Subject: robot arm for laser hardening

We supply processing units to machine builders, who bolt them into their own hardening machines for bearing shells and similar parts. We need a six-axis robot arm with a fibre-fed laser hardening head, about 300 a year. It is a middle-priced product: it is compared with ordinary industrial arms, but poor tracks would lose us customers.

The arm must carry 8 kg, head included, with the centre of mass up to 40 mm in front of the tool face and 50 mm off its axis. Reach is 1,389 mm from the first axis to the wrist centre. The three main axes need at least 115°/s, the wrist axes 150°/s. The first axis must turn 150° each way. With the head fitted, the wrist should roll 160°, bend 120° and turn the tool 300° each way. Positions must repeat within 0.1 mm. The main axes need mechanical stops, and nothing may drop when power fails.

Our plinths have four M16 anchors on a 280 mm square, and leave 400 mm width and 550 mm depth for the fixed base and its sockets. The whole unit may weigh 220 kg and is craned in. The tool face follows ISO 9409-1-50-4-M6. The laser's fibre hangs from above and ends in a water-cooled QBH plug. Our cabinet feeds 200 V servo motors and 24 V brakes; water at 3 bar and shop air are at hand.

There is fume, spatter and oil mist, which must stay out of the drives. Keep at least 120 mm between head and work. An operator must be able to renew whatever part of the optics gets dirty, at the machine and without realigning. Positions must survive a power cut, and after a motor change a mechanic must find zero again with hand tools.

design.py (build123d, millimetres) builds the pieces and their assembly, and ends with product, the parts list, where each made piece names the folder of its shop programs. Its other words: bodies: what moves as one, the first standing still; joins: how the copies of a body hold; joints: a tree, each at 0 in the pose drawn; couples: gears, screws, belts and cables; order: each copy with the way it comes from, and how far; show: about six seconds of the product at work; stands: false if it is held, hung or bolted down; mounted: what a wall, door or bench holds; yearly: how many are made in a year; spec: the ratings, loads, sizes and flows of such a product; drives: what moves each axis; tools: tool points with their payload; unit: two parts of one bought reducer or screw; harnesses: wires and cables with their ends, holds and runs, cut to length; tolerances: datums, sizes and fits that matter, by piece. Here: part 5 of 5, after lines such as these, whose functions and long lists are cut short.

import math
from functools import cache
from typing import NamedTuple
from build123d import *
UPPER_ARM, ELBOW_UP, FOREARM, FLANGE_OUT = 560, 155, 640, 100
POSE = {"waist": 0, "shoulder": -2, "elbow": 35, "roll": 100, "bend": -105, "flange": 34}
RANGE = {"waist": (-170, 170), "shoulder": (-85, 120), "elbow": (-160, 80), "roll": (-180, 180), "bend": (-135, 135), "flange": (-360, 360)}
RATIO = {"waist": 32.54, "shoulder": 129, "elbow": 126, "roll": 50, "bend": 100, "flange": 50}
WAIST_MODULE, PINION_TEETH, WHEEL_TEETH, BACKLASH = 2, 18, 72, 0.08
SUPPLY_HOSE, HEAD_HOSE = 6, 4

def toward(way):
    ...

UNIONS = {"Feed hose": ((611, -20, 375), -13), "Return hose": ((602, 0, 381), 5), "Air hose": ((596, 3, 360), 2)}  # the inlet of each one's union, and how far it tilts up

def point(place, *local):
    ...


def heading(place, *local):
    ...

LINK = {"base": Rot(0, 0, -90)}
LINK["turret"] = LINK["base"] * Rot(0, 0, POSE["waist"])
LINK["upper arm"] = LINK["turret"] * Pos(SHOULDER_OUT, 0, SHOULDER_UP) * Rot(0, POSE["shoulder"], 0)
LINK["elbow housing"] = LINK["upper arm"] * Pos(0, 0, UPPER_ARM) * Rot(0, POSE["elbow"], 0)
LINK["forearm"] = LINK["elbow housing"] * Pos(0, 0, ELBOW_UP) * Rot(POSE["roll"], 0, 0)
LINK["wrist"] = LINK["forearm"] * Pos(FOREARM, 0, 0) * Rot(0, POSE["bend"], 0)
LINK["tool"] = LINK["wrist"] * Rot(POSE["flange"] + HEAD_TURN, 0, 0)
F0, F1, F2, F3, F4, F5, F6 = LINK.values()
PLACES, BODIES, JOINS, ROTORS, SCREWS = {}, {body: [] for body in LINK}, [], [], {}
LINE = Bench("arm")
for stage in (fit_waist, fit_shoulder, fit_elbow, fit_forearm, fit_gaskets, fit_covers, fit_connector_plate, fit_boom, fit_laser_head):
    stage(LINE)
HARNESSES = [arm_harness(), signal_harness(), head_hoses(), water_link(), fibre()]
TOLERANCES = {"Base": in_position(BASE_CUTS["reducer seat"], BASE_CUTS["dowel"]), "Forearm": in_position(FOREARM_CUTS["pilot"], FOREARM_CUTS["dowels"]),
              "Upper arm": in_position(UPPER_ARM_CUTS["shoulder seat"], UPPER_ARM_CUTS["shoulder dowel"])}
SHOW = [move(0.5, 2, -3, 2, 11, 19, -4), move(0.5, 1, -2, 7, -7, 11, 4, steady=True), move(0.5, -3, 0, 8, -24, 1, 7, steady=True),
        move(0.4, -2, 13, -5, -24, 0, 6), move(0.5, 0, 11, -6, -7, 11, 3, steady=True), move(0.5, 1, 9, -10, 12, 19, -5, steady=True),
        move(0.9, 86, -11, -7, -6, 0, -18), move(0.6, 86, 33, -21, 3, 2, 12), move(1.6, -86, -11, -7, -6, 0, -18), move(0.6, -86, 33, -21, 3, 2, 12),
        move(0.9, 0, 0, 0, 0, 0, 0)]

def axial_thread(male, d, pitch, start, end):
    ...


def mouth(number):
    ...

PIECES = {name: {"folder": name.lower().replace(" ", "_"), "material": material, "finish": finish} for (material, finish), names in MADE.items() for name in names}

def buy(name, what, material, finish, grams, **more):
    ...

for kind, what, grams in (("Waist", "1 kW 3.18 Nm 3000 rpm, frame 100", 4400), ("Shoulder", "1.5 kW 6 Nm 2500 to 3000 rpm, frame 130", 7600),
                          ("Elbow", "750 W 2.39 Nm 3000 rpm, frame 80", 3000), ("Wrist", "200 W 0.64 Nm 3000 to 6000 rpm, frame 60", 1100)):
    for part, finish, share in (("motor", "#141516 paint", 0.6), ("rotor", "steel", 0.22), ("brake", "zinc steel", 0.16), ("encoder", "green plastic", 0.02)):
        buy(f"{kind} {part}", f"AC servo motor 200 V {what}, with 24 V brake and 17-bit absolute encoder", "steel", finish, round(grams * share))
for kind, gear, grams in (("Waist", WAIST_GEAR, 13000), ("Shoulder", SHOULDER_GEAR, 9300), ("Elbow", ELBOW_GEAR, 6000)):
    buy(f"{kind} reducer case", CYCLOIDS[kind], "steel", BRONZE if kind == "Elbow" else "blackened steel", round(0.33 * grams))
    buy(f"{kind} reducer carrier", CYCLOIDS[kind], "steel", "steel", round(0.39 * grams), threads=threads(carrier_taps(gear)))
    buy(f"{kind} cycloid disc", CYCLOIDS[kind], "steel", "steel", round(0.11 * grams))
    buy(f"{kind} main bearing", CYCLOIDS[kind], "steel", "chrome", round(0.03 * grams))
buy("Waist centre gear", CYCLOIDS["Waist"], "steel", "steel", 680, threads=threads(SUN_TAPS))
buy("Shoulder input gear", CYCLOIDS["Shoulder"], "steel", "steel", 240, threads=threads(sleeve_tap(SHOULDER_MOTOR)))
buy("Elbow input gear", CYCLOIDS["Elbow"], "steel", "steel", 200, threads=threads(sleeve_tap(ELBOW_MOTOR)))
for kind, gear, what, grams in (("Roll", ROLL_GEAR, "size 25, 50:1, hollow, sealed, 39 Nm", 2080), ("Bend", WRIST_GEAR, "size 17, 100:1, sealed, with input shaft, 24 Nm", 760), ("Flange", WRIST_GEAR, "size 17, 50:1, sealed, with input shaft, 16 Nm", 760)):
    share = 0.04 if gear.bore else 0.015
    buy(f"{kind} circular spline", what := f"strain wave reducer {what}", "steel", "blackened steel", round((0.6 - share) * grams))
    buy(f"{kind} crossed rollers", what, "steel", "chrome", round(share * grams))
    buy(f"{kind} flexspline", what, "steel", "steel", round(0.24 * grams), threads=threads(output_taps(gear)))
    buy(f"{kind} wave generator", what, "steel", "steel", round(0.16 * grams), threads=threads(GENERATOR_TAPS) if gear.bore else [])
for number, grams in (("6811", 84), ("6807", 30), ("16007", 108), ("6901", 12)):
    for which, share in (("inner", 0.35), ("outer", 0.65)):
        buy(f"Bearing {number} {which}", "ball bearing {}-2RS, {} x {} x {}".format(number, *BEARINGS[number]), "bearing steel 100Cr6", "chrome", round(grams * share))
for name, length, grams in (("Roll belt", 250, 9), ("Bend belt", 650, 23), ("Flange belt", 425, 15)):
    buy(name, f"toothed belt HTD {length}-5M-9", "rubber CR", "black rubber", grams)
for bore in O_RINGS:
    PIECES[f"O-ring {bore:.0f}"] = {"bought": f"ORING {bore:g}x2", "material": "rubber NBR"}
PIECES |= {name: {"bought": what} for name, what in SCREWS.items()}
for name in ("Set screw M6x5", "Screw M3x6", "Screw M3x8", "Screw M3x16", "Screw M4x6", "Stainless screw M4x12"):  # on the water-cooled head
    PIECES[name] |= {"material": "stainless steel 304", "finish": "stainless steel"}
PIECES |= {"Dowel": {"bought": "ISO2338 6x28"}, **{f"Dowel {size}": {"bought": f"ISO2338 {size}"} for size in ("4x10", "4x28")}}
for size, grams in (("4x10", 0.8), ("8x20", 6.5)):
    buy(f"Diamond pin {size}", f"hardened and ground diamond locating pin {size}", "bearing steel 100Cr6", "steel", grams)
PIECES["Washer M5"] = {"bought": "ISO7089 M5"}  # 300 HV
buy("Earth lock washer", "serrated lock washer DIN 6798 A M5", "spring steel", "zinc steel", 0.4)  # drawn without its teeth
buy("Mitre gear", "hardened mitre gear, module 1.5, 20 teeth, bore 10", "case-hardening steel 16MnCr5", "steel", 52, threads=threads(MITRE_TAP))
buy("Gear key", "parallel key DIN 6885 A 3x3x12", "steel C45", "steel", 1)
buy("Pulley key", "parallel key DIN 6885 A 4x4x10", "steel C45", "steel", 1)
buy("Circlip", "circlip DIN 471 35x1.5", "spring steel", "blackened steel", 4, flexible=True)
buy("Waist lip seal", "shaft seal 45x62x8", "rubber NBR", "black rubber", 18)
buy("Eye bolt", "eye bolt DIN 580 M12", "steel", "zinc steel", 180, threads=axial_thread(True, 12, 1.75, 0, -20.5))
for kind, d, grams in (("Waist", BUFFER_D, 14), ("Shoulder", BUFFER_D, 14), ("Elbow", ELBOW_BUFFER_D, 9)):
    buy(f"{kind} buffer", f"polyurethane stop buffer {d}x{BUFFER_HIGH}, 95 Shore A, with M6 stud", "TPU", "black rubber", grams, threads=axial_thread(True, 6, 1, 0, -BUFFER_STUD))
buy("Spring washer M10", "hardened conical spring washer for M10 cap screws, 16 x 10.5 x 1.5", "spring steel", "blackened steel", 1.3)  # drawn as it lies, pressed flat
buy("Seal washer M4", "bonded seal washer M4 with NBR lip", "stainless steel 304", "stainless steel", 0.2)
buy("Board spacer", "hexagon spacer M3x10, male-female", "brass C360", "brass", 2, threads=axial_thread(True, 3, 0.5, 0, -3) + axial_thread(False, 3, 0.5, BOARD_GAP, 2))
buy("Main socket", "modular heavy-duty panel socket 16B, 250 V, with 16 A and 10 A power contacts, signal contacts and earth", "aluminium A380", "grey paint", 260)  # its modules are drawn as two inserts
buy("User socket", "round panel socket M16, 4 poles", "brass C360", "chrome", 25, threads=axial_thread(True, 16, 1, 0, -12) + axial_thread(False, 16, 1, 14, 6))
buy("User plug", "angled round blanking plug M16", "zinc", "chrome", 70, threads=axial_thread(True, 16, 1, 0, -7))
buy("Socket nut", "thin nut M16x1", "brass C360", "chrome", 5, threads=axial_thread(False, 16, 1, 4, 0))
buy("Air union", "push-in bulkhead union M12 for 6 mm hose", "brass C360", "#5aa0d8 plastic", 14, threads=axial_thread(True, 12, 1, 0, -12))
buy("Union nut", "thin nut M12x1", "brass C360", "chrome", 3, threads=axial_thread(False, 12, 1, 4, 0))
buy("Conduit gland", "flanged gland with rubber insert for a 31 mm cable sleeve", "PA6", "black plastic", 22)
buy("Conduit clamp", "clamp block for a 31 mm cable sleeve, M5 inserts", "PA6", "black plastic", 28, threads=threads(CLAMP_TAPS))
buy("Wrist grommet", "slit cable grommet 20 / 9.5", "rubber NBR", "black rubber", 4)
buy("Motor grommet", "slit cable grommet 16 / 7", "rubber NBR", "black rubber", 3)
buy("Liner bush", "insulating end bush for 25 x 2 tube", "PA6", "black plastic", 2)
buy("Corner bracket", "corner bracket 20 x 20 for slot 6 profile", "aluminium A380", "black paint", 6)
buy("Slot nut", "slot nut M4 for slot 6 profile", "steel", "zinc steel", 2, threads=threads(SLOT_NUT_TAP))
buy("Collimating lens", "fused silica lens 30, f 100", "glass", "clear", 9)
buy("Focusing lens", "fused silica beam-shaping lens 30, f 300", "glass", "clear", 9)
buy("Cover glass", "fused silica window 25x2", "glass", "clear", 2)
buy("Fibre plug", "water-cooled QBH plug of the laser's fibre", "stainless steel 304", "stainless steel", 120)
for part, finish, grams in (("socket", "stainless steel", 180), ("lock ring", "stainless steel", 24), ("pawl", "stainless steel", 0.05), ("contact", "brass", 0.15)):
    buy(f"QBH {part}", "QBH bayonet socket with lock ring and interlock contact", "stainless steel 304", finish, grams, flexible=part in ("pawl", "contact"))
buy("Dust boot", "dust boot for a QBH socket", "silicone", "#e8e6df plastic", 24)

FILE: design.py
buy("Hose elbow", "push-in elbow M5 for 4 mm hose", "brass C360", "brass", 9, threads=axial_thread(True, 5, 0.8, 0, -3.5))
buy("Purge valve", "push-in throttle elbow M5 for 4 mm hose", "brass C360", "#1f8fdc plastic", 12, threads=axial_thread(True, 5, 0.8, 0, -3.5))
buy("Hose union", "inline push-in branch union, 6 mm to twice 4 mm hose", "acetal (POM)", "#c9c7bd plastic", 14)  # its collet's grip is drawn as a tight bore
for name in UNIONS:
    buy(name, "clear PU hose 6x4", "TPU", "clear", 15, tube=SUPPLY_HOSE)
buy("Cable tie", "cable tie 4.8 x 160", "PA6", "white plastic", 0.8, flexible=True)

AXES = dict(zip(POSE, "ZYYXYX"))
JOINTS = [{"name": name, "type": "hinge", "on": on, "moves": moves, "at": point(LINK[moves], *at), "axis": heading(LINK[moves], *toward(AXES[name])), "range": [end - POSE[name] for end in RANGE[name]]}
          for name, on, moves, at in zip(POSE, LINK, list(LINK)[1:], ((0, 0, 150), (0, -70, 0), (0, -86, 0), (156, 0, 0), (0, 0, 0), (74, 0, 0)))]

product = {
    "name": "Six-axis laser processing robot arm",
    "yearly": 300,
    "pieces": PIECES,
    "bodies": BODIES,  # the cycloid discs orbit on their cranks, and are listed with their carriers
    "joins": JOINS,
    "joints": JOINTS + ROTORS,
    "couples": [
        {"follows": "waist input", "drive": "waist", "ratio": -RATIO["waist"], "between": ["Waist centre gear-1", "Waist reducer carrier-1"], "unit": True},
        {"follows": "waist rotor", "drive": "waist input", "ratio": -WHEEL_TEETH / PINION_TEETH, "between": ["Waist pinion-1", "Waist wheel-1"]},
        {"follows": "shoulder rotor", "drive": "shoulder", "ratio": RATIO["shoulder"], "between": ["Shoulder input gear-1", "Shoulder reducer carrier-1"], "unit": True},
        {"follows": "elbow rotor", "drive": "elbow", "ratio": -RATIO["elbow"], "between": ["Elbow input gear-1", "Elbow reducer carrier-1"], "unit": True},
        *({"follows": f"{axis} input", "drive": axis, "ratio": -RATIO[axis], "between": [f"{axis.title()} wave generator-1", f"{axis.title()} flexspline-1"], "unit": True} for axis in ("roll", "bend", "flange")),
        {"follows": "roll rotor", "drive": "roll input", "between": ["Pulley-1", "Roll pulley-1"], "belt": "Roll belt-1"},
        {"follows": "bend rotor", "drive": "bend input", "between": ["Pulley-4", "Pulley-3"], "belt": "Bend belt-1"},
        {"follows": "mitre shaft", "drive": "flange input", "ratio": 1, "between": ["Mitre gear-1", "Mitre gear-2"]},
        {"follows": "flange rotor", "drive": "mitre shaft", "between": ["Pulley-5", "Pulley-2"], "belt": "Flange belt-1"},  # this rotor also turns 1 : 1 with the bend
    ],
    # Motor torque x ratio x efficiency (0.8 to 0.85 cycloidal, 0.7 strain wave), or the reducer's rating where that is lower.
    "drives": [
        {"joint": "waist", "by": ["Waist motor-1", "Waist rotor-1"], "rated": 330, "peak": 990, "speed": 130, "brake": True},
        {"joint": "shoulder", "by": ["Shoulder motor-1", "Shoulder rotor-1"], "rated": 650, "peak": 1900, "speed": 130, "brake": True},
        {"joint": "elbow", "by": ["Elbow motor-1", "Elbow rotor-1"], "rated": 255, "peak": 760, "speed": 130, "brake": True},
        {"joint": "roll", "by": ["Wrist motor-1", "Wrist rotor-1"], "rated": 35, "peak": 98, "speed": 270, "brake": True},
        {"joint": "bend", "by": ["Wrist motor-2", "Wrist rotor-2"], "rated": 24, "peak": 54, "speed": 170, "brake": True},
        {"joint": "flange", "by": ["Wrist motor-3", "Wrist rotor-3"], "rated": 16, "peak": 34, "speed": 455, "brake": True, "with": "bend"},
    ],
    "tools": [{"on": "Tool flange-1", "at": point(F6, FLANGE_OUT, 0, 0), "payload_kg": 8}],
    "harnesses": HARNESSES,
    "tolerances": TOLERANCES,
    "order": LINE.steps,
    "show": SHOW,
    "stands": False,
    "mounted": ["Base-1"],
    "spec": {"grams": 184000,
             "volts": 200, "mates": [["Tool flange-1", "PCD 50"]],
             "flows": [{"of": "water", "bar": 3, "in": mouth(n), "out": mouth(n + 1), "bore": 2} for n in (2, 4)]},
}
